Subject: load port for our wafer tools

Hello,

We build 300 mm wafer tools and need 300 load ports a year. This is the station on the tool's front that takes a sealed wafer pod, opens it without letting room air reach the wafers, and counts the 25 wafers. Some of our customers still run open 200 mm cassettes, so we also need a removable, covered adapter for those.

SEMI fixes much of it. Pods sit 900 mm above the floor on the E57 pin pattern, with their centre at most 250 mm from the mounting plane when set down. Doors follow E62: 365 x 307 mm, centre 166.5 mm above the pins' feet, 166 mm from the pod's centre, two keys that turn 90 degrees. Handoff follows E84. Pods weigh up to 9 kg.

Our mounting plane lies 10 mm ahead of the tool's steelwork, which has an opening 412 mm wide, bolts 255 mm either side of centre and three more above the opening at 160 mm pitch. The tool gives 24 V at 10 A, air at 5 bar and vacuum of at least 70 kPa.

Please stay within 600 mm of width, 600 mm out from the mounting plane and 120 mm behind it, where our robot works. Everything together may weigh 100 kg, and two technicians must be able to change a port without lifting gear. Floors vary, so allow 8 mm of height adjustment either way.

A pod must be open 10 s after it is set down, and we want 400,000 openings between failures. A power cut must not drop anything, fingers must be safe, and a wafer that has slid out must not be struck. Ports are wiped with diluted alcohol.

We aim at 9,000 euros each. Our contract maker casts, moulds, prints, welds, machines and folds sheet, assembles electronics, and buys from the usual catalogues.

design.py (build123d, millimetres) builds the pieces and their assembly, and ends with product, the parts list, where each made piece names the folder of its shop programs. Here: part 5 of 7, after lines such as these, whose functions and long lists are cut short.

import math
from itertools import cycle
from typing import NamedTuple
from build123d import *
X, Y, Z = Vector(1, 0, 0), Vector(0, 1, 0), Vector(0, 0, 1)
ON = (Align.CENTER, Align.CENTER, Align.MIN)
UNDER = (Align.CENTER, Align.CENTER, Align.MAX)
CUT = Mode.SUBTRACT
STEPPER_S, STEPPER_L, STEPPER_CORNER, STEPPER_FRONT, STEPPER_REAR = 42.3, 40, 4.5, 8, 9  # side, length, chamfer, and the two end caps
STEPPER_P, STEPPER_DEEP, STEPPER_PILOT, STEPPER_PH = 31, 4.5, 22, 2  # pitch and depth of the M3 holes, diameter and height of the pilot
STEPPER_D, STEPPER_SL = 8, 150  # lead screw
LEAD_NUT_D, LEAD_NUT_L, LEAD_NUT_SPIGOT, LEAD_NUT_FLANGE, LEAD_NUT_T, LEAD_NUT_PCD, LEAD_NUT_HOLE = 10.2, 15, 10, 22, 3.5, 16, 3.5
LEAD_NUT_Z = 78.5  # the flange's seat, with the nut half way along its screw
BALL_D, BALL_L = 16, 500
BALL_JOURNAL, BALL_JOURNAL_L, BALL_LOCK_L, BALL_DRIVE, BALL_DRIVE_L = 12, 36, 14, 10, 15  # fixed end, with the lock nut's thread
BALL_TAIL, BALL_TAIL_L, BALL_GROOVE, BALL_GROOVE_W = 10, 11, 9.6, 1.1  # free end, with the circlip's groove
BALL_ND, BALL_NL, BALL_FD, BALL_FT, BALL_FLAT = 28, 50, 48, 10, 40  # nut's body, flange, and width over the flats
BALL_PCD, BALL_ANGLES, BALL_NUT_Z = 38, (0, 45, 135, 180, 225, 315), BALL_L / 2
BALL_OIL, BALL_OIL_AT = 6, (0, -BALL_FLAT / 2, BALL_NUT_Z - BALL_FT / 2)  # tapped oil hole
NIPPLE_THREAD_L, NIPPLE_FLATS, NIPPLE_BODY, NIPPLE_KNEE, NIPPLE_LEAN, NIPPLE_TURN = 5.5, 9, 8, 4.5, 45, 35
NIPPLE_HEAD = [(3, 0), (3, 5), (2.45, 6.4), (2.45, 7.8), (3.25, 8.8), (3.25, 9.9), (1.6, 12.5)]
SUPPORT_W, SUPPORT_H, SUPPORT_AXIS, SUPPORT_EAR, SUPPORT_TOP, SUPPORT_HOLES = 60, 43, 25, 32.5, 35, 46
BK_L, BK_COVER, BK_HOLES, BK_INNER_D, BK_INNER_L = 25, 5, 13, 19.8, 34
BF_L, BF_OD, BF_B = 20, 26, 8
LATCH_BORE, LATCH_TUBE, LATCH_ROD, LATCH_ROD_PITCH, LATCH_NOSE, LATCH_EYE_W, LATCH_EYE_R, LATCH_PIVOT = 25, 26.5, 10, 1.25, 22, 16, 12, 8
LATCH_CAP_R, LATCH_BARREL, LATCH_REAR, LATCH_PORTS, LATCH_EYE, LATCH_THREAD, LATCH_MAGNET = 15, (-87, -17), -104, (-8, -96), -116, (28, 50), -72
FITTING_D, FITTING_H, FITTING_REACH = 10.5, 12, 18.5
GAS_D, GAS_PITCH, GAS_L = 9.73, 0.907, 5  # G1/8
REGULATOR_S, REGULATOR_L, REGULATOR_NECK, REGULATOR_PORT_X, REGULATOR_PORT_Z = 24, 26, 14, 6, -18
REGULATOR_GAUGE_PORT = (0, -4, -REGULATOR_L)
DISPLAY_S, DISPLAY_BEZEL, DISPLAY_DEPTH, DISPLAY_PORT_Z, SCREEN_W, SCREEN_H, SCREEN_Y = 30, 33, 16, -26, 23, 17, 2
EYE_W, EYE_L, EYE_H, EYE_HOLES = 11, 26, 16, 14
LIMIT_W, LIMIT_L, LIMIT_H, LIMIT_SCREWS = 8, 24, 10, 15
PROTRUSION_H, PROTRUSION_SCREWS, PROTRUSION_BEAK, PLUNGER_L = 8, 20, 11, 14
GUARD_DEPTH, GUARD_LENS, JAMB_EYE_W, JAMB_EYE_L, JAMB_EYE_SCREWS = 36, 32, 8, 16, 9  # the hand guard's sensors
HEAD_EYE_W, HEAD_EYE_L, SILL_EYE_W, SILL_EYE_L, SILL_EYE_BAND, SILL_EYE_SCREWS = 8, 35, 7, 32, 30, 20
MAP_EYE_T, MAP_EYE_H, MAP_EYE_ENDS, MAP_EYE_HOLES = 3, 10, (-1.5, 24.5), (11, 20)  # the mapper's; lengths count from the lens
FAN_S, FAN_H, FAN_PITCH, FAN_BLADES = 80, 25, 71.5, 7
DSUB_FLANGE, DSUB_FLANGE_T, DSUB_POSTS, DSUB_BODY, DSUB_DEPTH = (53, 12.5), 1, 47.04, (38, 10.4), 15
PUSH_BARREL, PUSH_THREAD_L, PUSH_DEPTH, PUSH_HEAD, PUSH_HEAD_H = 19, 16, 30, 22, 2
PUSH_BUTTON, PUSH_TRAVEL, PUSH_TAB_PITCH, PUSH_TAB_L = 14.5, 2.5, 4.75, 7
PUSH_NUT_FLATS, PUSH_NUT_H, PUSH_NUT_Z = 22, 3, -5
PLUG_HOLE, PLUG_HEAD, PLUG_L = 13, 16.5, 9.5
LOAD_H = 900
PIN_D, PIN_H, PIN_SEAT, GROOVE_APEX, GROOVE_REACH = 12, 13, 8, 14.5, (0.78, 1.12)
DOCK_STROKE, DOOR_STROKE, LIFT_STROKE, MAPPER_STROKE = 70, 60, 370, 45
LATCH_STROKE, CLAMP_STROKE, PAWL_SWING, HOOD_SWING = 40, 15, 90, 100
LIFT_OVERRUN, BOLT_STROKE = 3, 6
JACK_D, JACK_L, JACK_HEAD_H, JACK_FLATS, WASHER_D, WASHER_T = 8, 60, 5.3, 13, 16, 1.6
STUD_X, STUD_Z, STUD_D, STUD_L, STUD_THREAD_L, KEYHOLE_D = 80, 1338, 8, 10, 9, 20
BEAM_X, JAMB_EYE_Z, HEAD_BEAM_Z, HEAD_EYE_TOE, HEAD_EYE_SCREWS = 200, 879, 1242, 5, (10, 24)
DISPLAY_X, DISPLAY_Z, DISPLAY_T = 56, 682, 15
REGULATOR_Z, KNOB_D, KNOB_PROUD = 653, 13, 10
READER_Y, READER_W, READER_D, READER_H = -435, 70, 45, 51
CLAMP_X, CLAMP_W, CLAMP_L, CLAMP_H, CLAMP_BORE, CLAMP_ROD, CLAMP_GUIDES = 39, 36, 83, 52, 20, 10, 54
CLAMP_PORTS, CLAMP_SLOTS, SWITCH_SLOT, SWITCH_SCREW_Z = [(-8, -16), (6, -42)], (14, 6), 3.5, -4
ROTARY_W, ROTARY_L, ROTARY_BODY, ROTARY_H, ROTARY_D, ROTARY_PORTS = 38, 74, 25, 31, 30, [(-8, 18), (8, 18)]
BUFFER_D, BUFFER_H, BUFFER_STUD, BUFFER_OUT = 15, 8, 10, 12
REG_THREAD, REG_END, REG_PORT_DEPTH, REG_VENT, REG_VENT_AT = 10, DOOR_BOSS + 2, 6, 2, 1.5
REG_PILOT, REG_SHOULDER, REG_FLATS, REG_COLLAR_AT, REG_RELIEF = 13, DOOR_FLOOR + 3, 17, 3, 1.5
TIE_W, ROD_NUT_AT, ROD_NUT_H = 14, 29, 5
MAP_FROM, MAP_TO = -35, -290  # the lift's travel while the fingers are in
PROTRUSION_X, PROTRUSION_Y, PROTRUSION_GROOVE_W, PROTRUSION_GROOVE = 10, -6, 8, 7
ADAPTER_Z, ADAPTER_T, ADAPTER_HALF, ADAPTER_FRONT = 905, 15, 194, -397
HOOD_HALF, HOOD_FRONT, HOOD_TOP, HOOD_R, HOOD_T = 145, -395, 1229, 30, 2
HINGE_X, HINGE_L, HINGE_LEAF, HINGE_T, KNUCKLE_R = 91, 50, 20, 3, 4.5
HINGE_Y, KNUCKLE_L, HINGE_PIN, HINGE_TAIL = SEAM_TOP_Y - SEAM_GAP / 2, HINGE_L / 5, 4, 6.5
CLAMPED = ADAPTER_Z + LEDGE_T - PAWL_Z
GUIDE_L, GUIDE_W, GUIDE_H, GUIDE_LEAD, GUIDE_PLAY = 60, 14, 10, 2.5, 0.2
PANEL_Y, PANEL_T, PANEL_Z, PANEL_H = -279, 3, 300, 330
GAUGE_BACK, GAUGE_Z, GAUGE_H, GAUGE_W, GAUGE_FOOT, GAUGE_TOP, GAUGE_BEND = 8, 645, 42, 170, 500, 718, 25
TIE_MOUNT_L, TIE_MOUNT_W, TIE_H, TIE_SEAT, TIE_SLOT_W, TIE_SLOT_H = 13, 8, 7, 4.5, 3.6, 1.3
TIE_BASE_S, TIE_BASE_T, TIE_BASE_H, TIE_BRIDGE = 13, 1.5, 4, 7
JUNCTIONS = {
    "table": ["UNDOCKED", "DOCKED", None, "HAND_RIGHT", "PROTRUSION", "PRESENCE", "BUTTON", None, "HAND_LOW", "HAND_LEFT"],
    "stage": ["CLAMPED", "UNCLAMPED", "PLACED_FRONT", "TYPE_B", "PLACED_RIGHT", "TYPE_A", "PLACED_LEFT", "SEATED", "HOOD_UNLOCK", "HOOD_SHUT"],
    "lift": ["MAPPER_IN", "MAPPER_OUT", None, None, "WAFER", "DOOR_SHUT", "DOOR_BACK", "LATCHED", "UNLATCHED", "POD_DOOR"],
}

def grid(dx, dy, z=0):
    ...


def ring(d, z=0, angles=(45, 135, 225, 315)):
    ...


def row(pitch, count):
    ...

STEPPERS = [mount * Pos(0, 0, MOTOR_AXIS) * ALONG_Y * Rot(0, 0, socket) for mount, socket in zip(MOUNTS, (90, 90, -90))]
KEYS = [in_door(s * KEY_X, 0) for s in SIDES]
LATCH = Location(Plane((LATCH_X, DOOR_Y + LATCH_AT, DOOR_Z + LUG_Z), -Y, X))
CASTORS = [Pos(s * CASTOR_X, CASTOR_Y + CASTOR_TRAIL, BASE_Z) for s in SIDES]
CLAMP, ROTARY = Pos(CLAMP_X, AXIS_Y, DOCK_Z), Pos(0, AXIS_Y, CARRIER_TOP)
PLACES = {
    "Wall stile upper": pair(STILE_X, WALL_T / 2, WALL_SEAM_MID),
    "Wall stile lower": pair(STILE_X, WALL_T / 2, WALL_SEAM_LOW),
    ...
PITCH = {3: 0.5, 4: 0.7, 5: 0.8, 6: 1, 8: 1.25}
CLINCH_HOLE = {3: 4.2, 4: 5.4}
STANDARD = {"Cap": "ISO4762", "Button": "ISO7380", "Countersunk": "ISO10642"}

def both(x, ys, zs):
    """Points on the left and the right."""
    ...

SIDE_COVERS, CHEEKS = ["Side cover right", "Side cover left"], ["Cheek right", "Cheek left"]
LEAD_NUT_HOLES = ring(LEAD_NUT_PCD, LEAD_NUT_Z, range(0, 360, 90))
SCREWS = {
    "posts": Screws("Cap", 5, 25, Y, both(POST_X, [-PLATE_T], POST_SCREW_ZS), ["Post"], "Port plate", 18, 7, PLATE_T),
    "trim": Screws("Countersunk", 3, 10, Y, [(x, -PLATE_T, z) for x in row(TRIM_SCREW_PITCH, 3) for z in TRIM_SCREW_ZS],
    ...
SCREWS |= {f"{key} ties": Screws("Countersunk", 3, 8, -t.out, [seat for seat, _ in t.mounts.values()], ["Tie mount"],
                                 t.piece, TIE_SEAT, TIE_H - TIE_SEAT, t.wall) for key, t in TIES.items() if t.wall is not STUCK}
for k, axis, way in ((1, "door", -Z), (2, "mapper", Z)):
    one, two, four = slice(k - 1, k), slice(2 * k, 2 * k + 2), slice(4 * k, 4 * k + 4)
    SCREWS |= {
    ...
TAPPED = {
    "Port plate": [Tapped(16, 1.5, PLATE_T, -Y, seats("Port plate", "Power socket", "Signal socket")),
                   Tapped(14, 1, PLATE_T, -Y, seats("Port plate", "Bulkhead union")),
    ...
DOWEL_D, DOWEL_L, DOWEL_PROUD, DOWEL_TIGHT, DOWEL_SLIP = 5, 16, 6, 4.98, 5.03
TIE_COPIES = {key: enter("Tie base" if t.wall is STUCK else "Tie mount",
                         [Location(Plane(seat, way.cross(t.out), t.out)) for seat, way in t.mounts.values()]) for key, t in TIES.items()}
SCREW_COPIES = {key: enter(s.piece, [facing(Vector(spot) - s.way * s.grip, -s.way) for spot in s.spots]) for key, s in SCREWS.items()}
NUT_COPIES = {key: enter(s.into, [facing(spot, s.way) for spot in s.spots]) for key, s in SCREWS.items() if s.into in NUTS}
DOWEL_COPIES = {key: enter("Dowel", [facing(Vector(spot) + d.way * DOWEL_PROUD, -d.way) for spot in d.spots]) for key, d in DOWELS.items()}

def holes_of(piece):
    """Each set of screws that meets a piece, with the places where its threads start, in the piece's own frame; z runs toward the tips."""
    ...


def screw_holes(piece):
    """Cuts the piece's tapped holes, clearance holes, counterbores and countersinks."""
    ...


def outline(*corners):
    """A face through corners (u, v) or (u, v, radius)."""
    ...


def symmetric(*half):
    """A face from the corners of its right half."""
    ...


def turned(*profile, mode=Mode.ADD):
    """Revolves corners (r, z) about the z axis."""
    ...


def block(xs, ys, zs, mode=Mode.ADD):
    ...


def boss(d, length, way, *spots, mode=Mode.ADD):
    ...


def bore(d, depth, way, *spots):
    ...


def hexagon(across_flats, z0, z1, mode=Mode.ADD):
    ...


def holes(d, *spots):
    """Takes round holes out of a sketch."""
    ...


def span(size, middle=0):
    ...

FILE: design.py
def make_fan_frame():
    with BuildPart() as frame:
        with BuildSketch():
            RectangleRounded(FAN_S, FAN_S, 3.5)
            Circle(FAN_S / 2 - 1.8, mode=CUT)
        extrude(amount=FAN_H)
        Cylinder(17.5, 3, align=ON)
        Box(FAN_S - 2, 4, 3, align=ON)
        Box(4, FAN_S - 2, 3, align=ON)
        Cylinder(4, 18, align=ON)  # bearing tube
        screw_holes("Fan frame")
    return frame.part


def make_fan_rotor():
    with BuildPart() as rotor:
        turned((4.05, 3.4), (17.5, 3.4), (17.5, 24.5, 1.5), (0, 24.5), (0, 18.2), (4.05, 18.2))
        with Locations(*[Rot(0, 0, 360 / FAN_BLADES * k) * Pos(25, 0, 14) * Rot(50, 0, 0) for k in range(FAN_BLADES)]):
            Box(22, 20, 1.2)
    return rotor.part


def panel_socket(contacts):
    with BuildPart() as socket:
        turned((0, -15), (8, -15), (8, 0), (10, 0), (10, 4), (6, 4), (6, -5), (4.2, -5), (4.2, 3), (0, 3))
        bore(1, 6, -Z, *ring(6, 3, range(0, 360, 360 // contacts)))
    return socket.part


def make_power_socket():
    return panel_socket(4)


def make_signal_socket():
    return panel_socket(12)


def make_handoff_socket():
    """The D-sub socket of SEMI E84, with its cable moulded on."""
    with BuildPart() as socket:
        with BuildSketch():
            RectangleRounded(*DSUB_FLANGE, 1)
            holes(3.1, *[(x, 0) for x in row(DSUB_POSTS, 2)])
        extrude(amount=DSUB_FLANGE_T)
        with BuildSketch(Plane.XY.offset(DSUB_FLANGE_T)):
            add(symmetric((18.2, -3.95, 2.5), (19.6, 3.95, 2.5)))
            holes(1.1, *[(x, y) for y, count in ((1.42, 13), (-1.42, 12)) for x in row(2.77, count)])
        extrude(amount=6)
        with BuildSketch():
            RectangleRounded(*DSUB_BODY, 4)
        extrude(amount=-DSUB_DEPTH)
    return socket.part


def make_jack_post():
    """Holds the socket's flange, and takes the plug's 4-40 screw."""
    with BuildPart() as post:
        hexagon(4.75, 0, 6)
        Cylinder(1.5, 8, align=UNDER)
        bore(2.84, 5, -Z, (0, 0, 6))
    return post.part


def make_bulkhead_union():
    with BuildPart() as union:
        turned((0, -20), (7, -20), (7, 0), (6, 0), (6, 14), (0, 14))
        hexagon(17, 0, 5)
        turned((0, -20), (3, -20), (3, -6), (2, -6), (2, 0), (3, 0), (3, 14), (0, 14), mode=CUT)
    return union.part


def push_in_fitting(body_from, bore_from, d=5, length=4, across_flats=8):
    """A stem with its thread, and a body across it along x."""
    with BuildPart() as fitting:
        turned((0, -length), (d / 2, -length), (d / 2, 4), (4, 4), (4, FITTING_H), (0, FITTING_H))
        hexagon(across_flats, 0, 4)
        boss(FITTING_D, FITTING_REACH - body_from, X, (body_from, 0, FITTING_H))
        bore(2.5, FITTING_H + length, Z, (0, 0, -length))
        bore(4, FITTING_REACH - bore_from, X, (bore_from, 0, FITTING_H))
    return fitting.part


def make_elbow():
    return push_in_fitting(-FITTING_D / 2, -2)


def make_latch_elbow():
    return push_in_fitting(-FITTING_D / 2, -2, GAS_D, GAS_L, 13)


def make_branch_tee():
    return push_in_fitting(-FITTING_REACH, -FITTING_REACH)


def make_tie_mount():
    """The tie passes under two bridges, with the screw between them."""
    with BuildPart() as mount:
        Box(TIE_MOUNT_L, TIE_MOUNT_W, TIE_H, align=ON)
        block(span(TIE_MOUNT_L), span(TIE_SLOT_W), (TIE_SEAT, TIE_SEAT + TIE_SLOT_H), CUT)
        block(span(TIE_BRIDGE), span(TIE_MOUNT_W), (TIE_SEAT, TIE_H), CUT)
        screw_holes("Tie mount")
    return mount.part


def make_tie_base():
    with BuildPart() as base:
        Box(TIE_BASE_S, TIE_BASE_S, TIE_BASE_T, align=ON)
        Box(TIE_BRIDGE, TIE_BRIDGE, TIE_BASE_H, align=ON)
        block(span(TIE_BRIDGE), span(TIE_SLOT_W), (TIE_BASE_T, TIE_BASE_T + TIE_SLOT_H), CUT)
    return base.part


def make_protrusion_sensor():
    """Its beak looks along the port plate's groove at its partner; the lead leaves through the foot."""
    ys = span(4, PROTRUSION_BEAK)
    with BuildPart() as sensor:
        Box(PROTRUSION_SCREWS + 9, 14, PROTRUSION_H, align=ON)
        fillet(sensor.edges().filter_by(Axis.Z), 1.5)
        block(span(5), (0, ys[1]), (0, PROTRUSION_H / 2))
        block(span(5), ys, (0.2 - PROTRUSION_GROOVE, 0))
        boss(1.2, 0.3, Y, (0, ys[1], PROTRUSION_Y))
        screw_holes("Protrusion sensor")
    return sensor.part


def make_plunger_switch():
    with BuildPart() as switch:
        turned((0, -PLUNGER_L), (4, -PLUNGER_L), (4, 0), (5.5, 0), (5.5, 2), (2, 2), (2, 5, 1), (0, 5))
    return switch.part


def make_limit_sensor():
    with BuildPart() as sensor:
        Box(LIMIT_W, LIMIT_L, LIMIT_H, align=ON)
        screw_holes("Limit sensor")
    return sensor.part


def make_beam_sensor():
    with BuildPart() as sensor:
        Box(EYE_W, EYE_L, EYE_H, align=ON)
        fillet(sensor.edges().filter_by(Axis.X), 1)
        boss(7, 1, Z, (0, 0, EYE_H))
        screw_holes("Beam sensor")
    return sensor.part


def make_jamb_beam_sensor():
    with BuildPart() as sensor:
        Box(JAMB_EYE_W, JAMB_EYE_L, GUARD_DEPTH, align=ON)
        fillet(sensor.edges().filter_by(Axis.Z), 1)
        boss(6, 0.5, Y, (0, JAMB_EYE_L / 2, GUARD_LENS))
        screw_holes("Jamb beam sensor")
    return sensor.part


def make_head_beam_unit(piece, looks):
    """Stands through the lintel with its lens toward the other jamb; its toe carries the reflector of the jamb's beam."""
    with BuildPart() as sensor:
        block(span(HEAD_EYE_W), (-HEAD_EYE_TOE, HEAD_EYE_L - HEAD_EYE_TOE), (0, GUARD_DEPTH))
        boss(6, 0.5, looks, looks * HEAD_EYE_W / 2 + Z * GUARD_LENS)
        screw_holes(piece)
    return sensor.part


def make_sill_beam_unit(piece, looks):
    """Its strip lens looks along the surround's lower panel, behind the stage."""
    with BuildPart() as sensor:
        Box(SILL_EYE_W, SILL_EYE_L, GUARD_DEPTH, align=ON)
        with Locations(looks * SILL_EYE_W / 2 + Z * GUARD_LENS):
            Box(0.6, SILL_EYE_BAND, 3)
        screw_holes(piece)
    return sensor.part


def make_reflector():
    with BuildPart() as foil:
        Box(HEAD_EYE_W, HEAD_EYE_W, 0.5, align=ON)
    return foil.part


def make_mapper_sensor():
    """Its lens stands out beyond the finger's tip."""
    with BuildPart() as sensor:
        block(MAP_EYE_ENDS, span(MAP_EYE_H), (0, MAP_EYE_T))
        fillet(sensor.edges().filter_by(Axis.Z), 1)
        Cylinder(1, 0.2, align=UNDER)
        screw_holes("Mapper sensor")
    return sensor.part


def make_lamp_bezel():
    with BuildPart() as bezel:
        turned((4.5, -9), (6, -9), (6, 0), (8, 0), (8, 1.5), (6.5, 3), (4.5, 3))
    return bezel.part


def make_lamp_lens():
    with BuildPart() as lens:
        turned((0, -8), (4.5, -8), (4.5, 5, 2), (0, 5))
    return lens.part


def make_pressure_display():
    with BuildPart() as display:
        Box(DISPLAY_BEZEL, DISPLAY_BEZEL, DISPLAY_T, align=ON)
        chamfer(display.edges().group_by(Axis.Z)[-1], 1)
        Box(DISPLAY_S, DISPLAY_S, DISPLAY_DEPTH, align=UNDER)
        block(span(SCREEN_W), span(SCREEN_H, SCREEN_Y), (DISPLAY_T - 1, DISPLAY_T), CUT)
        with Locations(*[(x, -11, DISPLAY_T) for x in row(8, 3)]):  # keys
            Box(5, 3, 1.2)
        boss(10, -DISPLAY_PORT_Z, -Z, (0, 0, 0))
        bore(4, 10, Z, (0, 0, DISPLAY_PORT_Z))
    return display.part


def make_display_screen():
    with BuildPart() as screen:
        block(span(SCREEN_W), span(SCREEN_H, SCREEN_Y), (DISPLAY_T - 1, DISPLAY_T))
    return screen.part


def make_display_clip():
    with BuildPart() as clip:
        block(span(36), span(32.4), (-PANEL_T - 8, -PANEL_T))
        Box(DISPLAY_S, DISPLAY_S, 2 * DISPLAY_DEPTH, mode=CUT)
    return clip.part


def make_regulator(gauge_port):
    """Its knob stands out through the front cover."""
    neck, knob = REGULATOR_NECK / 2, KNOB_D / 2
    with BuildPart() as regulator:
        block(span(REGULATOR_S), span(REGULATOR_S), (-REGULATOR_L, -PANEL_T))
        turned((0, -PANEL_T), (neck, -PANEL_T), (neck, GAUGE_BACK), (4, GAUGE_BACK), (4, GAUGE_BACK + 1), (knob, GAUGE_BACK + 1),
               (knob, GAUGE_BACK + KNOB_PROUD, 1), (0, GAUGE_BACK + KNOB_PROUD))
        bore(6, 9, Y, *both(REGULATOR_PORT_X, [-REGULATOR_S / 2], [REGULATOR_PORT_Z]))
        if gauge_port:
            bore(4, 9, Z, REGULATOR_GAUGE_PORT)
    return regulator.part


def make_carrier_reader():
    with BuildPart() as reader:
        block(span(READER_W), (4, READER_D), (0, READER_H))
        chamfer(reader.edges().filter_by(Axis.Y).group_by(Axis.Z)[-1], 2)
        block(span(READER_W - 8), (0, 4), (0, READER_H - 4))  # antenna face
        with BuildSketch(Plane.XY.offset(READER_H)):  # status light
            with Locations((0, READER_D / 2)):
                SlotOverall(14, 8)
        extrude(amount=1)
        bore(8, 10, Z, (0, READER_D / 2, 0))
        screw_holes("Carrier reader")
    return reader.part


def make_reader_bezel():
    with BuildPart() as bezel:
        block(span(READER_W), (0, 4), (0, READER_H))
        chamfer(bezel.faces().sort_by(Axis.Y)[0].edges().sort_by(Axis.Z)[1:], 2)
        block(span(READER_W - 8), (0, 4), (0, READER_H - 4), CUT)
    return bezel.part


# ---------------------------------------------------------------- Fasteners

def make_screw(head, d, length):
    r, key = d / 2, {3: 2, 4: 2.5, 5: 3, 6: 4}.get(d)
    shank = [(0, -length), (r, -length)]
    with BuildPart() as screw:
        if head == "Cap":
            rim, top, key = {3: 5.5, 4: 7, 5: 8.5, 6: 10, 8: 13}[d] / 2, d, {3: 2.5, 4: 3, 5: 4, 6: 5, 8: 6}[d]
            turned(*shank, (r, 0), (rim, 0), (rim, 0.9 * top), (0.9 * rim, top), (0, top))
        elif head == "Button":
            rim, top = 0.95 * d, 0.55 * d
            with BuildSketch(Plane.XZ):
                with BuildLine():
                    Polyline((0.4 * rim, top), (0, top), *shank, (r, 0), (rim, 0), (rim, 0.15 * top))
                    ThreePointArc((rim, 0.15 * top), (0.76 * rim, 0.64 * top), (0.4 * rim, top))
                make_face()
            revolve(axis=Axis.Z)
        else:
            top = 0
            turned(*shank, (r, -0.62 * d), (1.12 * d, 0), (0, 0))
        hexagon(key, top - 0.45 * d, top, CUT)
    return screw.part


def make_jack_screw():
    with BuildPart() as jack:
        Cylinder(JACK_D / 2, JACK_L, align=UNDER)
        chamfer(jack.edges().sort_by(Axis.Z)[0], 0.6)
        hexagon(JACK_FLATS, 0, JACK_HEAD_H)
    return jack.part


def make_washer(hole, outside, t):
    with BuildPart() as washer:
        turned((hole / 2, 0), (outside / 2, 0), (outside / 2, t), (hole / 2, t))
    return washer.part


def make_dowel():
    with BuildPart() as dowel:
        Cylinder(DOWEL_D / 2, DOWEL_L, align=ON)
        chamfer(dowel.edges().filter_by(GeomType.CIRCLE), 0.4)
    return dowel.part


def make_nut(d, across_flats, height, z=0):
    with BuildPart() as nut:
        hexagon(across_flats, z, z + height)
        bore(d, height, Z, (0, 0, z))
    return nut.part


def make_clinch_nut(d, outside, height):
    with BuildPart() as nut:
        turned((d / 2, -0.9), (CLINCH_HOLE[d] / 2, -0.9), (CLINCH_HOLE[d] / 2, 0), (outside / 2, 0), (outside / 2, height), (d / 2, height))
    return nut.part


def make_standoff(piece, d, across_flats, height):
    with BuildPart() as standoff:
        with BuildSketch():
            RegularPolygon(across_flats / 2, 6, major_radius=False, rotation=30)
        extrude(amount=height)
        turned((0, 0), (0.39 * d, 0), (0.39 * d, -d / 4), (d / 2, -d / 4), (d / 2, -1.9 * d), (0.4 * d, -2 * d), (0, -2 * d))
        screw_holes(piece)
    return standoff.part


def make_shoulder_screw(d, shoulder, length):
    screw_d, head, height, key = {6: (5, 10, 4.5, 3), 8: (6, 13, 5.5, 4)}[d]
    r, top = d / 2 - 0.02, shoulder + height
    with BuildPart() as screw:
        turned((0, -length), (screw_d / 2, -length), (screw_d / 2, 0), (r, 0), (r, shoulder), (head / 2, shoulder), (head / 2, top), (0, top))
        hexagon(key, shoulder + 2, top, CUT)
    return screw.part


def make_set_screw(d, length, key):
    with BuildPart() as screw:
        turned((0, -length), (0.38 * d, -length), (d / 2, 0.12 * d - length), (d / 2, 0), (0, 0))
        hexagon(key, -d / 2, 0, CUT)
    return screw.part


def make_key_clip():
    with BuildPart() as clip:
        turned((3, 0), (6, 0), (6, 0.7), (3, 0.7))
        block((0, 6), span(5.2), (0, 0.7), CUT)
    return clip.part


# ---------------------------------------------------------------- Bought units, to their data sheets

def make_stepper_motor():
    """The two end caps."""
    with BuildPart() as caps:
        for zs in ((-STEPPER_FRONT, 0), (-STEPPER_L, STEPPER_REAR - STEPPER_L)):
            block(span(STEPPER_S), span(STEPPER_S), zs)
        chamfer(caps.edges().filter_by(Axis.Z), STEPPER_CORNER)
        Cylinder(STEPPER_PILOT / 2, STEPPER_PH, align=ON)
        bore(STEPPER_D + 0.2, STEPPER_PH + STEPPER_FRONT - 1, -Z, (0, 0, STEPPER_PH))
        bore(5.6, 1.2, Z, *grid(STEPPER_P, STEPPER_P, -STEPPER_L))  # the case screws' heads lie in these
        block(span(16), span(12, -STEPPER_S / 2), span(5, STEPPER_REAR * 0.6 - STEPPER_L), CUT)  # socket
        screw_holes("Stepper motor")
    return caps.part


def make_stepper_stator():
    with BuildPart() as stator:
        block(span(STEPPER_S), span(STEPPER_S), (STEPPER_REAR - STEPPER_L, -STEPPER_FRONT))
        chamfer(stator.edges().filter_by(Axis.Z), STEPPER_CORNER)
    return stator.part


def make_lead_screw():
    start = 1.2 - STEPPER_FRONT
    with BuildPart() as lead:
        boss(STEPPER_D, STEPPER_SL - start, Z, (0, 0, start))
        chamfer(lead.edges().group_by(Axis.Z)[-1], 0.8)
    return lead.part


def make_lead_nut():
    foot = (0, 0, LEAD_NUT_Z - LEAD_NUT_SPIGOT)
    with BuildPart() as nut:
        boss(LEAD_NUT_D, LEAD_NUT_L, Z, foot)
        boss(LEAD_NUT_FLANGE, LEAD_NUT_T, Z, (0, 0, LEAD_NUT_Z))
        bore(STEPPER_D + 0.1, LEAD_NUT_L, Z, foot)
        bore(LEAD_NUT_HOLE, LEAD_NUT_T, Z, *LEAD_NUT_HOLES)
    return nut.part


def make_ball_screw():
    with BuildPart() as shaft:
        Cylinder(BALL_D / 2, BALL_L, align=ON)
        chamfer(shaft.edges().filter_by(GeomType.CIRCLE), 0.8)
        Cylinder(BALL_JOURNAL / 2, BALL_JOURNAL_L, align=UNDER)
        Cylinder(BALL_DRIVE / 2, BALL_JOURNAL_L + BALL_DRIVE_L, align=UNDER)
        Cylinder(BALL_TAIL / 2, BALL_L + BALL_TAIL_L, align=ON)
        ends = shaft.edges().filter_by(GeomType.CIRCLE).sort_by(Axis.Z)
        chamfer([ends[0], ends[-1]], 0.5)
        for root, z, width in ((BALL_GROOVE, BALL_L + BF_B, BALL_GROOVE_W),
                               (BALL_JOURNAL - 1.4, BALL_LOCK_L - BALL_JOURNAL_L, 1.5)):  # circlip groove, thread's run-out
            turned((root / 2, z), (BALL_D / 2, z), (BALL_D / 2, z + width), (root / 2, z + width), mode=CUT)
    return shaft.part


def make_grease_nipple():
    with BuildPart() as nipple:
        with BuildSketch():
            RegularPolygon(NIPPLE_FLATS / 2, 6, major_radius=False)
        extrude(amount=NIPPLE_BODY)
        Cylinder(BALL_OIL / 2, NIPPLE_THREAD_L, align=UNDER)
        with Locations(Pos(0, 0, NIPPLE_KNEE) * Rot(NIPPLE_LEAN, 0, 0)):
            add(Solid.revolve(Plane.XZ * outline((0, 0), *NIPPLE_HEAD, (0, NIPPLE_HEAD[-1][1])), 360, Axis.Z))
            Cylinder(1, NIPPLE_HEAD[-1][1], align=ON, mode=CUT)
        bore(2.5, NIPPLE_THREAD_L + NIPPLE_KNEE + 1, Z, (0, 0, -NIPPLE_THREAD_L))
    return nipple.part


def make_ball_nut():
    foot = BALL_NUT_Z - BALL_FT
    with BuildPart() as nut:
        with Locations((0, 0, BALL_NUT_Z)):
            Cylinder(BALL_FD / 2, BALL_FT, align=UNDER)
            Box(BALL_FD, BALL_FLAT, BALL_FT, align=UNDER, mode=Mode.INTERSECT)
            Cylinder(BALL_ND / 2, BALL_NL - BALL_FT, align=ON)
        chamfer(nut.edges().filter_by(GeomType.CIRCLE).sort_by(Axis.Z)[-1], 0.8)
        bore(BALL_D + 0.4, BALL_NL, Z, (0, 0, foot))
        bore(BALL_D + 6, 1, Z, (0, 0, foot), (0, 0, foot + BALL_NL - 1))  # seats of the wipers
        bore(BALL_OIL - 1, (BALL_FLAT - BALL_D) / 2 - 1, Y, BALL_OIL_AT)
        bore(BALL_OIL, 7, Y, BALL_OIL_AT)
        screw_holes("Ball nut")
    return nut.part


def support_block(piece, zs, bore_d):
    block(span(SUPPORT_W), (-SUPPORT_AXIS, SUPPORT_EAR - SUPPORT_AXIS), zs)
    block(span(SUPPORT_TOP), (-SUPPORT_AXIS, SUPPORT_H - SUPPORT_AXIS), zs)
    Cylinder(bore_d / 2, 2 * BK_INNER_L, mode=CUT)
    screw_holes(piece)


def make_fixed_support():
    with BuildPart() as housing:
        block(span(SUPPORT_TOP - 2), span(SUPPORT_TOP - 2), (-2 - BK_L - BK_COVER, -2 - BK_L))  # cover
        support_block("Fixed support", (-2 - BK_L, -2), BK_INNER_D + 0.1)
    return housing.part


def make_fixed_support_inner():
    """Collars, inner rings and lock nut."""
    with BuildPart() as inner:
        Cylinder(BK_INNER_D / 2, BK_INNER_L, align=UNDER)
        bore(BALL_JOURNAL, BK_INNER_L, -Z, (0, 0, 0))
    return inner.part


def make_free_support():
    with BuildPart() as housing:
        support_block("Free support", span(BF_L), BF_OD + 0.06)
    return housing.part


def make_free_support_bearing():
    with BuildPart() as bearing:
        Cylinder(BF_OD / 2, BF_B)
        chamfer(bearing.edges(), 0.4)
        with Locations(*[(0, 0, z) for z in span(BF_B)]):  # the shields
            Torus((BF_OD + BALL_TAIL) / 4, 1.3, mode=CUT)
        Cylinder(BALL_TAIL / 2, BF_B, mode=CUT)
    return bearing.part


def make_load_button():
    with BuildPart() as body:
        Cylinder(PUSH_HEAD / 2, PUSH_HEAD_H, align=ON)
        chamfer(body.edges().sort_by(Axis.Z)[-1], 0.8)
        Cylinder(PUSH_BARREL / 2, PUSH_THREAD_L, align=UNDER)
        Cylinder(PUSH_BARREL / 2 - 1, PUSH_DEPTH, align=UNDER)  # switch block
        for x in row(PUSH_TAB_PITCH, 3):  # solder tabs
            block(span(0.5, x), span(2.8), (-PUSH_DEPTH - PUSH_TAB_L, -PUSH_DEPTH))
        bore(1.2, PUSH_BARREL, X, (-PUSH_BARREL / 2, 0, 2 - PUSH_DEPTH - PUSH_TAB_L))
        bore(PUSH_BUTTON + 0.2, PUSH_TRAVEL + 2.6, -Z, (0, 0, PUSH_HEAD_H))
    return body.part


def make_load_button_cap():
    with BuildPart() as cap:
        boss(PUSH_BUTTON, 2.8, Z, (0, 0, PUSH_HEAD_H - 2.5))
        fillet(cap.edges().sort_by(Axis.Z)[-1], 0.25)
    return cap.part


def make_hole_plug():
    """Four fingers with a long ramp wedge behind the sheet."""
    r = PLUG_HOLE / 2 - 0.05
    with BuildPart() as plug:
        turned((0, 0), (r - 1.1, 0), (r - 1.1, -PLUG_L), (r - 0.5, -PLUG_L), (r + 0.38, -3.8), (r, -0.4),
               (r, 0), (PLUG_HEAD / 2, 0), (PLUG_HEAD / 2, 1.5, 0.8), (0, 1.5))
        with Locations((0, 0, -0.8)):
            with PolarLocations(r, 4):
                Box(r, 1.6, PLUG_L, align=UNDER, mode=CUT)
    return plug.part


# ---------------------------------------------------------------- Parts list

def made(material, finish, *pieces, **more):
    return {piece: {"folder": piece.lower().replace(" ", "_"), "material": material, "finish": finish, **more} for piece in pieces}


def thread(male, d, pitch, start, end):
    """start and end are points, or heights on the z axis."""
    start, end = ([0, 0, p] if isinstance(p, (int, float)) else [round(v, 3) for v in p] for p in (start, end))
    return {"male": male, "d": d, "pitch": pitch, "from": start, "to": end}


def threads_of(piece):
    """All tapped holes of a piece."""
    return [*[thread(False, s.d, PITCH[s.d], place.position, (place * Pos(0, 0, s.tap_depth)).position)
              for s, places in holes_of(piece) if s.into == piece for place in places],
            *[thread(False, t.d, t.pitch, spot, Vector(spot) + t.way * t.depth) for t in TAPPED.get(piece, []) for spot in t.spots]]


def unit(name, *parts):
    """The pieces of one bought unit, each (piece, material, finish, grams, its own threads...); the holes that screws go into are added."""
    entries = {}
    for piece, material, finish, grams, *threads in parts:
        threads += threads_of(piece)
        entries[piece] = {"bought": name, "material": material, "finish": finish, "grams": grams, **({"threads": threads} if threads else {})}
    return entries


ALU, ALU_SHEET, STEEL, STAINLESS = "aluminium 6061-T6", "aluminium 5052-H32", "steel DC01", "stainless steel 304"
ANODISED, LIGHT, TAUPE, BLACK = "anodised aluminium", "#92928e paint", "#58544f paint", "black plastic"

PIECES = {
    **made(ALU, "#7f8694 anodised", "Wall stile upper", "Wall stile lower", "Wall stile foot", "Wall head"),
    **made(ALU, TAUPE, "Wall sill"),
    **made(ALU, ANODISED, "Port plate", "Table plate", "Lift base", "Adapter base"),
    **made(ALU, ANODISED, "Dock plate", threads=threads_of("Dock plate")),
    **made(ALU, "#0a8a0a anodised", "Base plate", threads=threads_of("Base plate")),
    **made(ALU, ANODISED, "Rest block", "Post", "Upright", "Bearer", "Stage runner", "Stage front block", "Stage rear block", "Dock link",
           "Clamp carrier", "Motor mount", "Slide plate", "Nut block", "Slide arm", "Lift bracket", "Servo bracket", "Door extension",
           "Mapper frame", "Mapper finger", "Hinge bar", "Lift stop"),
    **made(ALU, "#747572 anodised", "Adapter flange"),
    **made(ALU, "#909090 anodised", "Window trim"),
    **made(ALU, ANODISED, "Door body", threads=threads_of("Door body")),
    **made(ALU, "#438a43 anodised", "Door face"),
    **made(ALU_SHEET, ANODISED, "Door rear panel", "Electrics plate", "Presence bracket", "Gauge panel", "Chain anchor", "Chain hanger"),
    **made(ALU_SHEET, "#989894 anodised", "Stage skirt"),
    **made(ALU_SHEET, "#747572 anodised", *CHEEKS, "Hood shell", "Hood doubler"),
    **made(ALU_SHEET, "#3b3b3b paint", "Deck"),
    **made(STEEL, "#8d868e paint", *SIDE_COVERS),
    **made(STEEL, LIGHT, "Header", "Table pan"),
    **made(STEEL, "#e2e2dd paint", "Top cover"),
    **made(STEEL, TAUPE, "Front cover", "Legend strip"),
    **made(STEEL, "#7c0022 paint", "Fascia"),
    **made(STEEL, "#434343 paint", "Surround"),
    **made(STEEL, "#262626 paint", "Grille"),
    **made("acrylic", "#454545 plastic", "Sensor window"),
    **made("acrylic", BLACK, "Legend pane"),
    **made("acetal (POM)", BLACK, "Hood pad", "End stop", "Cassette plate"),
    **made("acetal (POM)", "white plastic", "Cassette guide"),
    **made("stainless steel 440C", "stainless steel", "Kinematic pin"),
    **made("stainless steel 17-4PH", "stainless steel", "Latch key", "Clamp pawl"),
    **made("stainless steel 303", "stainless steel", "Key crank", "Push rod", "Pawl spindle"),
    **made("stainless steel 303", "stainless steel", "Registration pin", threads=[thread(True, REG_THREAD, 1, REG_SHOULDER + REG_RELIEF, REG_END)]),
    **made("phosphor bronze", "bronze", "Tie rod"),
    **made("silicone", "black rubber", "Vacuum cup"),
    **made("foam", "#00a000 rubber", "Door seal"),
    **made("FR4", "green plastic", "Controller board", "Lamp board", "Junction board", "Contact board"),

    **unit("profile rail and carriage miniature 12, standard, 170 long, 2.84 kN",
           ("Slide rail", "bearing steel", "ground steel", 110), ("Slide carriage", "bearing steel", "ground steel", 34)),
    **unit("profile rail and carriage 15, standard, 520 long, 11.4 kN",
           ("Lift rail", "bearing steel", "ground steel", 754), ("Lift carriage", "bearing steel", "ground steel", 180)),
    **unit("lead screw stepper motor 17 x 40, Tr8 x 8, 150 long",
           ("Stepper motor", "die-cast aluminium", "aluminium", 54), ("Stepper stator", "laminated steel", "black paint", 220),
           ("Lead screw", STAINLESS, "rolled steel", 51, thread(True, 8, 2, 3, STEPPER_SL)),
           ("Lead nut", "brass", "brass", 14, thread(False, 8, 2, LEAD_NUT_Z - LEAD_NUT_SPIGOT, LEAD_NUT_Z - LEAD_NUT_SPIGOT + LEAD_NUT_L))),
    **unit("ball screw and nut 16 x 5, thread 500 long, 13.5 kN",
           ("Ball screw", "bearing steel", "bright steel", 770, thread(True, 12, 1, -36, -22)),
           ("Ball nut", "bearing steel", "grey steel", 220, thread(False, 6, 1, BALL_OIL_AT, Vector(BALL_OIL_AT) + 7 * Y))),
    **unit("grease nipple DIN 71412 B, 45 degrees, M6 x 1", ("Grease nipple", "steel", "zinc steel", 6, thread(True, 6, 1, 0, -NIPPLE_THREAD_L))),
    **unit("fixed screw support BK12, block 60 x 43, axis 25 high",
           ("Fixed support", "steel C45", "blackened steel", 361),
           ("Fixed support inner", "bearing steel", "ground steel", 39, thread(False, 12, 1, -34, -26))),
    **unit("free screw support BF12, block 60 x 43, axis 25 high",
           ("Free support", "steel C45", "blackened steel", 258), ("Free support bearing", "bearing steel", "ground steel", 20)),
    **unit("shaft circlip DIN 471 10 x 1, groove 9.6 x 1.1", ("Screw circlip", "spring steel", "blackened steel", 0.4)),
    **unit("bellows coupling 2 N m, 25 x 32, clamp hubs bored 8 and 10", ("Coupling", "aluminium hubs, stainless steel bellows", "aluminium", 30)),
    **unit("servo motor 40 flange, 24 V 100 W, 3000 rpm, 0.32 N m, absolute serial encoder and power-off brake",
           ("Servo motor", "aluminium and steel", "black paint", 650), ("Servo shaft", "steel C45", "steel", 46)),
    **unit("polyurethane buffer 15 x 8, 90 Shore A, stud M4 x 10",
           ("Lift buffer", "polyurethane and steel", "black rubber", 4, thread(True, 4, PITCH[4], 0, -BUFFER_STUD))),
    **unit("compact guided air cylinder 20 x 15, ball bushes, magnetic piston, 157 N at 5 bar",
           ("Clamp cylinder", "aluminium", "aluminium", 350,
            *[thread(False, 5, 0.8, (x, CLAMP_L / 2, z), (x, CLAMP_L / 2 - 5, z)) for x, z in CLAMP_PORTS]),
           ("Clamp rod", "steel", "chrome", 250)),
    **unit("magnetic cylinder switch for a 4 slot, PNP 24 V",
           ("Clamp switch", "pbt", BLACK, 2, thread(False, 2, 0.4, (0, 0, SWITCH_SCREW_Z), (0.2 - SWITCH_SLOT, 0, SWITCH_SCREW_Z)))),
    **unit("pneumatic rotary actuator with table, 90 degrees, 0.33 N m at 5 bar, for 260 N of thrust",
           ("Rotary actuator", "aluminium", "aluminium", 190,
            *[thread(False, 5, 0.8, (x, ROTARY_L / 2, z), (x, ROTARY_L / 2 - 5, z)) for x, z in ROTARY_PORTS]),
           ("Rotary table", "steel", "steel", 55)),
    **unit("round air cylinder 25 x 40, magnetic piston, 295 N at 6 bar",
           ("Latch cylinder", "stainless steel 304 and aluminium", "aluminium", 190,
            *[thread(False, GAS_D, GAS_PITCH, (0, LATCH_CAP_R, z), (0, LATCH_CAP_R - GAS_L - 2, z)) for z in LATCH_PORTS]),
           ("Latch rod", "stainless steel", "chrome", 105, thread(True, LATCH_ROD, LATCH_ROD_PITCH, *LATCH_THREAD))),
    **unit("thin hexagon nut ISO 8675 M10 x 1.25", ("Rod nut", "steel", "zinc steel", 6, thread(False, LATCH_ROD, LATCH_ROD_PITCH, 0, ROD_NUT_H))),
    **unit("push-in elbow G1/8, 4 mm tube, swivelling, 10 bar", ("Latch elbow", "brass and pbt", BLACK, 10, thread(True, GAS_D, GAS_PITCH, 0, -GAS_L))),
    **unit("push-in elbow M5, 4 mm tube, swivelling, 10 bar", ("Elbow", "brass and pbt", BLACK, 5.2, thread(True, 5, 0.8, 0, -4))),
    **unit("push-in branch tee M5, 4 mm tube, swivelling, 10 bar", ("Branch tee", "brass and pbt", BLACK, 7, thread(True, 5, 0.8, 0, -4))),
    **unit("magnetic cylinder switch with clip for a 25 barrel, PNP 24 V", ("Latch switch", "pbt", BLACK, 4)),
    **unit("drag chain 18 x 37 inside, R 48, travel 376, with end brackets",
           ("Drag chain", "pa6 glass filled", BLACK, 155), ("Chain end bracket", "pa6 glass filled", BLACK, 15)),
    **unit("rubber grommet with a tapered lip for a 35 mm hole, 35 x 28, 3 mm panel", ("Grommet", "rubber", "black rubber", 5)),
    **unit("ribbed push-in cable bush for a 14 mm hole, bore 12, 9 long", ("Cable bush", "pa66", BLACK, 0.6)),
    **unit("ribbed push-in cable bush for a 14 mm hole, bore 12, 4 long", ("Cheek bush", "pa66", BLACK, 0.4)),
    **unit("ribbed push-in cable bush for a 6 mm hole, bore 4, 3 long", ("Deck bush", "pa66", BLACK, 0.1)),
    **unit("cable tie mount 13 x 8 x 7 for an M3 screw", ("Tie mount", "pa66", "white plastic", 0.5)),
    **unit("self-adhesive cable tie base 13 x 13 x 4, acrylic adhesive", ("Tie base", "abs", "white plastic", 0.4)),
    **unit("flat through-beam photoelectric sensor 29 x 14 x 8, with a side-looking beak, PNP 24 V", ("Protrusion sensor", "abs", BLACK, 5)),
    **unit("spring contact block, 5 gilt pins at 2.54, 5 travel, 0.6 N each, 30 V, 2 A", ("Spring contacts", "pbt and brass", BLACK, 4)),
    **unit("flanged inductive sensor M12 x 1, 4 mm on all metals, PNP make and break outputs, short-circuit proof, 24 V 200 mA",
           ("Adapter sensor", "brass and pbt", BLACK, 10, thread(True, 12, 1, 0, -20))),
    **unit("flat plunger switch 10 x 26 x 7, switching after 0.5 of 3 travel, 1 N, 24 V, with leads", ("Seat switch", "pbt", BLACK, 3)),
    **unit("push-in bulkhead union M14 x 1, 6 mm tube, 10 bar", ("Bulkhead union", "brass", "nickel", 28, thread(True, 14, 1, 0, -20))),
    **unit("valve island, three bistable 5/2 valves and one normally open 3/2 vacuum valve with check, seven coils of 24 V 0.4 W",
           ("Valve island", "aluminium and pbt", "light grey plastic", 325)),
    **unit("miniature air regulator 0 to 7 bar with 5 um filter, panel mount M14 x 1, 6 mm tube",
           ("Air regulator", "pbt and brass", BLACK, 45, thread(True, 14, 1, -PANEL_T, GAUGE_BACK))),
    **unit("miniature vacuum regulator 0 to -100 kPa, panel mount M14 x 1, 6 mm tube",
           ("Vacuum regulator", "pbt and brass", BLACK, 45, thread(True, 14, 1, -PANEL_T, GAUGE_BACK))),
    **unit("panel nut M14 x 1, 19 across flats", ("Regulator nut", "brass", "blackened steel", 5, thread(False, 14, 1, 0, 4))),
    **unit("digital pressure switch 30 x 30, -1 to 10 bar, 24 V, with panel clip",
           ("Pressure display", "pbt", BLACK, 38), ("Display screen", "acrylic", "#8f94aa plastic", 1), ("Display clip", "pom", BLACK, 3)),
    **unit("LED lens holder M12 x 1, bezel 16, with nut",
           ("Lamp bezel", "brass", BLACK, 5, thread(True, 12, 1, 0, -9)), ("Lamp lens", "pc", "#d0d0d0 plastic", 1),
           ("Lamp nut", "brass", "nickel", 1.7, thread(False, 12, 1, 0, 2.5))),
    **unit("panel push button 19 mm, momentary, flush, 5 A",
           ("Load button", STAINLESS, "blackened steel", 21.6, thread(True, 19, 1, 0, -16)), ("Load button cap", STAINLESS, "blackened steel", 3.6),
           ("Load button nut", "nickel brass", "nickel", 4.2, thread(False, PUSH_BARREL, 1, PUSH_NUT_Z + PUSH_NUT_H, PUSH_NUT_Z))),
    **unit("carrier ID reader 134 kHz, 70 x 45 x 51, 24 V 2 W", ("Carrier reader", "abs", "#262626 plastic", 150),
           ("Reader bezel", "abs", "#e01010 plastic", 3)),
    **unit("diffuse photoelectric sensor 11 x 26 x 16, background suppressed beyond 250, rear mount, PNP 24 V", ("Beam sensor", "abs", BLACK, 10)),
    **unit("retro-reflective sensor 8 x 16 x 36, coaxial class 1 laser, polarised, PNP 24 V", ("Jamb beam sensor", "abs", BLACK, 10)),
    **unit("flat through-beam receiver 8 x 35 x 36, side looking, PNP 24 V", ("Head beam sensor", "abs", BLACK, 12)),
    **unit("flat through-beam emitter 8 x 35 x 36, side looking, 24 V", ("Head beam light", "abs", BLACK, 12)),
    **unit("flat area receiver 7 x 32 x 36, side looking, 30 band, sees 3, PNP 24 V", ("Sill beam sensor", "abs", BLACK, 12)),
    **unit("flat area emitter 7 x 32 x 36, side looking, 30 band, 24 V", ("Sill beam light", "abs", BLACK, 12)),
    **unit("flat retro-reflective sensor 10 x 24 x 7, coaxial class 1 laser, polarised, PNP 24 V, with leads", ("Slide-out sensor", "pbt", BLACK, 3)),
    **unit("self-adhesive microprism reflector 8 x 8", ("Reflector", "acrylic", "white plastic", 0.04)),
    **unit("flat inductive limit sensor 8 x 24 x 10, side sensing 2.5 mm, PNP 24 V", ("Limit sensor", "pbt", "#d9a400 plastic", 5)),
    **unit("plunger switch M8 x 1, switching after 0.5 of 4.5 travel, 1 N, 24 V, solder lugs",
           ("Plunger switch", "stainless steel", "stainless steel", 6, thread(True, 8, 1, 0, -PLUNGER_L))),
    **unit("flat through-beam photoelectric sensor 26 x 10 x 3, lens at the tip, PNP 24 V", ("Mapper sensor", "pbt", BLACK, 1.5)),
    **unit("coded guard lock 29 x 67 x 65, locked by spring, released by solenoid, holds 500 N, 24 V 3 W",
           ("Hood interlock", "pbt", "#a4a6a4 plastic", 200), ("Interlock bolt", "stainless steel", "stainless steel", 4)),
    **unit("coded interlock target 16 x 40 with locking tongue", ("Interlock target", "pbt and stainless steel", BLACK, 14)),
    **unit("servo driver 24 V 10 A with brake output and braking resistor, 118 x 76 x 34", ("Servo driver", "aluminium", "black paint", 280)),
    **unit("axial fan with brushless motor, solid frame 80 x 80 x 25, 24 V 2.4 W, 64 m3/h",
           ("Fan frame", "pbt, glass-filled", BLACK, 43.5), ("Fan rotor", "pbt, glass-filled", "dark grey plastic", 30)),
    **unit("screw-in socket M12 T, 4 pins, thread M16 x 1.5, 63 V, 12 A", ("Power socket", "brass", "nickel", 21, thread(True, 16, 1.5, 0, -15))),
    **unit("screw-in socket M12 A with cable, 12 pins, thread M16 x 1.5, 30 V, 1.5 A",
           ("Signal socket", "brass", "nickel", 21, thread(True, 16, 1.5, 0, -15))),
    **unit("D-sub socket, 25 contacts, front mount, with moulded cable, 30 V, 3 A", ("Handoff socket", "steel and pbt", "nickel", 18)),
    **unit("D-sub jack post 4-40, 6 high, stud M3 x 8", ("Jack post", "brass", "nickel", 1.2, thread(True, 3, PITCH[3], 0, -8))),
    **unit("levelling foot M12 x 80, base 50, stainless, 450 kg", ("Levelling foot", STAINLESS, "chrome", 240, thread(True, 12, 1.75, 28, 108))),
    **unit("swivel castor, nylon wheel 38 x 14, 48 high, plate 41 x 36, 30 kg", ("Castor plate", "zinc steel", "zinc steel", 37),
           ("Castor fork", "zinc steel", "zinc steel", 30), ("Castor wheel", "pa6", "#e4e6f0 plastic", 18)),
    **unit("fixed castor, nylon wheel 38 x 14, 48 high, plate 41 x 36, 30 kg", ("Rear castor fork", "zinc steel", "zinc steel", 45),
           ("Rear castor wheel", "pa6", "#e4e6f0 plastic", 18)),
    **unit("torque hinge 50 x 40, 3 N m, stop at 100 degrees, for M4",
           ("Hinge fixed leaf", STAINLESS, "#dc0000 paint", 34), ("Hinge moving leaf", STAINLESS, "#dc0000 paint", 26)),
    **unit("bow handle 8 x 112, 36 high, M4", ("Hood handle", STAINLESS, "stainless steel", 65)),
    **unit("offset bow handle 10 x 112, 48 high, M5", ("Carry handle", "aluminium", "#dc0000 paint", 50)),
    **unit("shoulder screw 6 x 5, M5, 12.9", ("Link pin", "steel", "blackened steel", 4.5, thread(True, 5, 0.8, 0, -6))),
    **unit("shoulder screw 8 x 16, M6, 12.9", ("Pivot pin", "steel", "blackened steel", 14, thread(True, 6, 1, 0, -11))),
    **unit("shoulder screw 8 x 10, M6 x 9, A2", ("Wall stud", STAINLESS, "stainless steel", 11, thread(True, 6, 1, 0, -STUD_THREAD_L))),
    **unit("spring pin 3 x 16 to ISO 8752, 6.3 kN in double shear", ("Crank pin", "spring steel", "blackened steel", 0.5)),
    **unit("male-female hexagon standoff M4 x 25 + 8, 7 across flats, brass", ("Header standoff", "brass", "brass", 9, thread(True, 4, 0.7, -1, -8))),
    **unit("male-female hexagon standoff M3 x 10 + 6, 5.5 across flats, brass",
           ("Board standoff", "brass", "brass", 2.2, thread(True, 3, 0.5, -0.75, -6))),
    **unit("male-female hexagon standoff M3 x 6 + 6, 5.5 across flats, brass",
           *[(piece, "brass", "brass", 1.2, thread(True, 3, 0.5, -0.75, -6)) for piece in ("Lamp standoff", "Junction standoff")]),
    **unit("hole plug 13 mm, flat head 16.5, panel 0.8 to 3.2", ("Hole plug", "pa66", BLACK, 0.71)),
    "Cassette": {"bought": "open wafer cassette 200 mm, 25 slots", "material": "PP", "finish": "#2d3f66 plastic", "grams": 620, "prop": True},
    "Wafer": {"bought": "silicon wafer 200 mm", "material": "silicon", "finish": "chrome", "grams": 53, "prop": True},

    "Key bearing outer": {"bought": "BEARING 688"},
    "Key bearing inner": {"bought": "BEARING 688"},
    "Key clip": {"bought": "DIN6799 6"},
    "Switch set screw": {"bought": "ISO4026 M2x3"},
    "Foot nut": {"bought": "ISO4035 M12"},
    "Jack screw": {"bought": f"ISO4017 M{JACK_D}x{JACK_L}"},
    "Jack nut": {"bought": f"ISO4035 M{JACK_D}"},
    "Wall washer": {"bought": "ISO7089 M8", "finish": "stainless steel"},
    "Hinge washer": {"bought": "ISO7089 M4", "finish": "stainless steel"},
    "Dowel": {"bought": f"ISO2338 {DOWEL_D}x{DOWEL_L}"},
    **{f"Nut M{d}": {"bought": f"ISO4032 M{d} stainless", "finish": "stainless steel"} for d in (3, 4)},
    **{f"Clinch nut M{d}": {"bought": f"CLINCH M{d}"} for d in (3, 4)},

    **{s.piece: {"bought": f"{STANDARD[s.head]} M{s.d}x{s.length} A2", "finish": "stainless steel"} for s in SCREWS.values()},
}
PIECES["Screw circlip"]["flexible"] = PIECES["Grommet"]["flexible"] = True


# ---------------------------------------------------------------- Bodies and joints

def some(piece, *numbers):
    return [f"{piece}-{n}" for n in numbers]


def every(*pieces):
    return [f"{piece}-{n + 1}" for piece in pieces for n in range(len(PLACES[piece]))]


def fasteners(*keys):
    return [copy for key in keys for copy in SCREW_COPIES[key] + NUT_COPIES.get(key, [])]


def tie_mounts(*keys):
    return [copy for key in keys for copy in TIE_COPIES[key] + SCREW_COPIES.get(f"{key} ties", [])]


def junction(name):
    n = list(JUNCTIONS).index(name) + 1
    return [f"Junction board-{n}", *some("Junction standoff", 2 * n - 1, 2 * n), *fasteners(f"{name} board")]


def carriages(k):
    return some("Slide carriage", *range(4 * k + 1, 4 * k + 5))


def slider(k, axis):
    """What moves with the door's (1) or the mapper's (2) slide."""
    return [*carriages(k), f"Slide plate-{k}", f"Nut block-{k}", f"Lead nut-{k + 1}", *some("Slide arm", 2 * k - 1, 2 * k),
            *fasteners(*[f"{axis} {what}" for what in ("slide", "block", "nut", "arms", "on arms")])]


def latch_key(n):
    return [*[f"{piece}-{n}" for piece in ("Latch key", "Key crank", "Crank pin", "Key clip", "Link pin")],
            *some("Key bearing inner", 2 * n - 1, 2 * n)]


STAGE_SWITCHES = some("Plunger switch", 1, 2, 3, 4, 5, 7)
LIFT_TIES = ("lift top", "lift underside", "lift front", "lift left", "lift right", "rib", "hanger", "hanger leg")
BODIES = {
    "frame": ["Port plate-1"],
    "stage": [*carriages(0), "Lead nut-1", *some("Elbow", 2, 3), *STAGE_SWITCHES,
              *every("Dock plate", "Stage runner", "Stage front block", "Stage rear block", "Stage skirt", "Dock link", "Kinematic pin",
                     "Clamp cylinder", "Clamp switch", "Switch set screw", "Spring contacts", "Adapter sensor"),
              *junction("stage"), *tie_mounts("dock plate", "link left", "link right"),
              *fasteners("runners", "dock plate", "dock link", "front block", "rear block", "skirt front",
                         "skirt left", "skirt right", "clamp", "contacts", "dock nut")],
    "clamp": [*every("Clamp rod", "Clamp carrier", "Rotary actuator"), *some("Elbow", 4, 5), *fasteners("carrier", "rotary")],
    "pawl": [*every("Rotary table", "Pawl spindle", "Clamp pawl"), *fasteners("spindle", "pawl")],
    "adapter": [*every("Adapter base", *CHEEKS, "Cheek bush", "Adapter flange", "Hinge bar", "Hinge fixed leaf", "Carry handle", "Hood interlock",
                       "Cassette plate", "Cassette guide", "Seat switch", "Slide-out sensor", "Contact board"), "Reflector-3",
                *fasteners("cheek feet", "flange feet", "flange left", "flange right", "hinge bar left", "hinge bar right", "carry handles",
                           "hinges fixed", "interlock", "interlock lug", "guides", "seat switches", "slide-out sensor", "contact board")],
    "hood bolt": ["Interlock bolt-1"],
    "cassette": every("Cassette", "Wafer"),
    "hood": [*every("Hood shell", "Hood doubler", "Hood pad", "Hinge moving leaf", "Hinge washer",
                    "Hood handle", "Interlock target"),
             *fasteners("hinges moving", "hood pads", "hood handle", "target")],
    "lift": [*every("Lift carriage", "Lift bracket", "Lift base", "Ball nut", "Grease nipple"),
             *some("Motor mount", 2, 3), *some("Stepper motor", 2, 3), *some("Stepper stator", 2, 3),
             *[copy for piece in ("Slide rail", "End stop", "Limit sensor") for copy in some(piece, 3, 4, 5, 6)],
             *every("Chain hanger", "Chain end bracket"), *junction("lift"), *tie_mounts(*LIFT_TIES),
             *fasteners("hanger", "chain end", "lift brackets", "lift base", "ball nut",
                        *[f"{axis} {what}" for axis in ("door", "mapper") for what in ("rails", "mount", "motor", "stops", "limits")])],
    "door": [*slider(1, "door"), "Plunger switch-6", "Elbow-1", "Branch tee-1", "Hole plug-2",
             *fasteners("door face", "door panel", "door extension"),
             *every("Door body", "Door face", "Door seal", "Door rear panel", "Door extension", "Vacuum cup",
                    "Registration pin", "Key bearing outer", "Pivot pin", "Cable bush"),
             *DOWEL_COPIES["door"], *tie_mounts("door arms", "extension", "door floor", "door boss")],
    "mapper": [*slider(2, "mapper"), *every("Mapper frame", "Mapper finger", "Mapper sensor"), *tie_mounts("mapper arm"),
               *fasteners("fingers", "left mapper sensor", "right mapper sensor")],
    "left key": latch_key(1),
    "right key": latch_key(2),
    "tie rod": ["Tie rod-1"],
    "latch barrel": every("Latch cylinder", "Latch switch", "Latch elbow"),
    "latch rod": [*every("Latch rod", "Rod nut", "Push rod"), "Link pin-3"],
    "dock screw": ["Lead screw-1"],
    "door screw": ["Lead screw-2"],
    "mapper screw": ["Lead screw-3"],
    "lift screw": every("Ball screw", "Fixed support inner", "Free support bearing", "Screw circlip", "Coupling", "Servo shaft"),
    "fan": ["Fan rotor-1"],
    "load button": ["Load button cap-1"],
    **{f"swivel {n}": [fork] for n, fork in enumerate(every("Castor fork"), 1)},
    **{f"wheel {n}": [wheel] for n, wheel in enumerate(every("Castor wheel", "Rear castor wheel"), 1)},
}


def joint(name, kind, base, at, axis, travel=None, moves=None, **more):
    return {"name": name, "type": kind, "on": base, "moves": moves or name, "at": list(at.position),
            "axis": list(axis), **({"range": travel} if travel else {}), **more}


HOOD_FREE = {"clamp": CLAMPED, "pawl": PAWL_SWING, "hood bolt": BOLT_STROKE}
JOINTS = [
    joint("dock", "slide", "frame", PLACES["Slide carriage"][0], Y, [0, DOCK_STROKE], "stage"),
    joint("clamp", "slide", "stage", CLAMP, Z, [0, CLAMP_STROKE]),
    joint("pawl", "hinge", "clamp", ROTARY, Z, [0, PAWL_SWING], after={"clamp": CLAMP_STROKE}),
    joint("adapter", "slide", "stage", PLACES["Adapter base"][0], Z, [0, LOAD_H + PIN_H - ADAPTER_Z], lifts_off=True, comes_out=True),
    joint("hood bolt", "slide", "adapter", PLACES["Interlock bolt"][0], X, [0, BOLT_STROKE]),
    joint("hood", "hinge", "adapter", Pos(0, HINGE_Y, HOOD_TOP + KNUCKLE_R), -X, [0, HOOD_SWING],
          holds_by=["Hinge fixed leaf-1", "Hinge moving leaf-1"], after=HOOD_FREE),
    joint("cassette", "slide", "adapter", PLACES["Cassette"][0], Z, [0, GUIDE_H - GUIDE_LEAD], lifts_off=True, after={**HOOD_FREE, "hood": HOOD_SWING}),
    joint("lift", "slide", "frame", PLACES["Lift carriage"][0], Z, [-LIFT_STROKE - LIFT_OVERRUN, LIFT_OVERRUN]),
    joint("door", "slide", "lift", PLACES["Slide carriage"][4], Y, [-DOOR_STROKE, 0]),
    joint("mapper", "slide", "lift", PLACES["Slide carriage"][8], Y, [-MAPPER_STROKE, 0], after={"lift": MAP_FROM}),
    joint("latch swing", "hinge", "door", PLACES["Pivot pin"][0], Y, moves="latch barrel"),
    joint("latch", "slide", "latch barrel", LATCH, X, [0, LATCH_STROKE], "latch rod"),
    joint("left key", "hinge", "door", KEYS[0], -Y),
    joint("right key", "hinge", "door", KEYS[1], -Y),
    joint("tie rod", "hinge", "right key", PLACES["Link pin"][1], Y),
    joint("dock screw", "hinge", "frame", STEPPERS[0], Y),
    joint("door screw", "hinge", "lift", STEPPERS[1], Y),
    joint("mapper screw", "hinge", "lift", STEPPERS[2], Y),
    joint("lift screw", "hinge", "frame", PLACES["Ball screw"][0], Z),
    joint("fan", "hinge", "frame", PLACES["Fan rotor"][0], Z),
    joint("load button", "slide", "frame", PLACES["Load button"][0], -Z, [0, PUSH_TRAVEL], holds_by=["Load button-1", "Load button cap-1"]),
    *[joint(f"swivel {n}", "hinge", "frame", castor, Z) for n, castor in enumerate(CASTORS, 1)],
    *[joint(f"wheel {n}", "hinge", f"swivel {n}", axle, X) for n, axle in enumerate(PLACES["Castor wheel"], 1)],
    *[joint(f"wheel {n}", "hinge", "frame", axle, X) for n, axle in enumerate(PLACES["Rear castor wheel"], 3)],
]
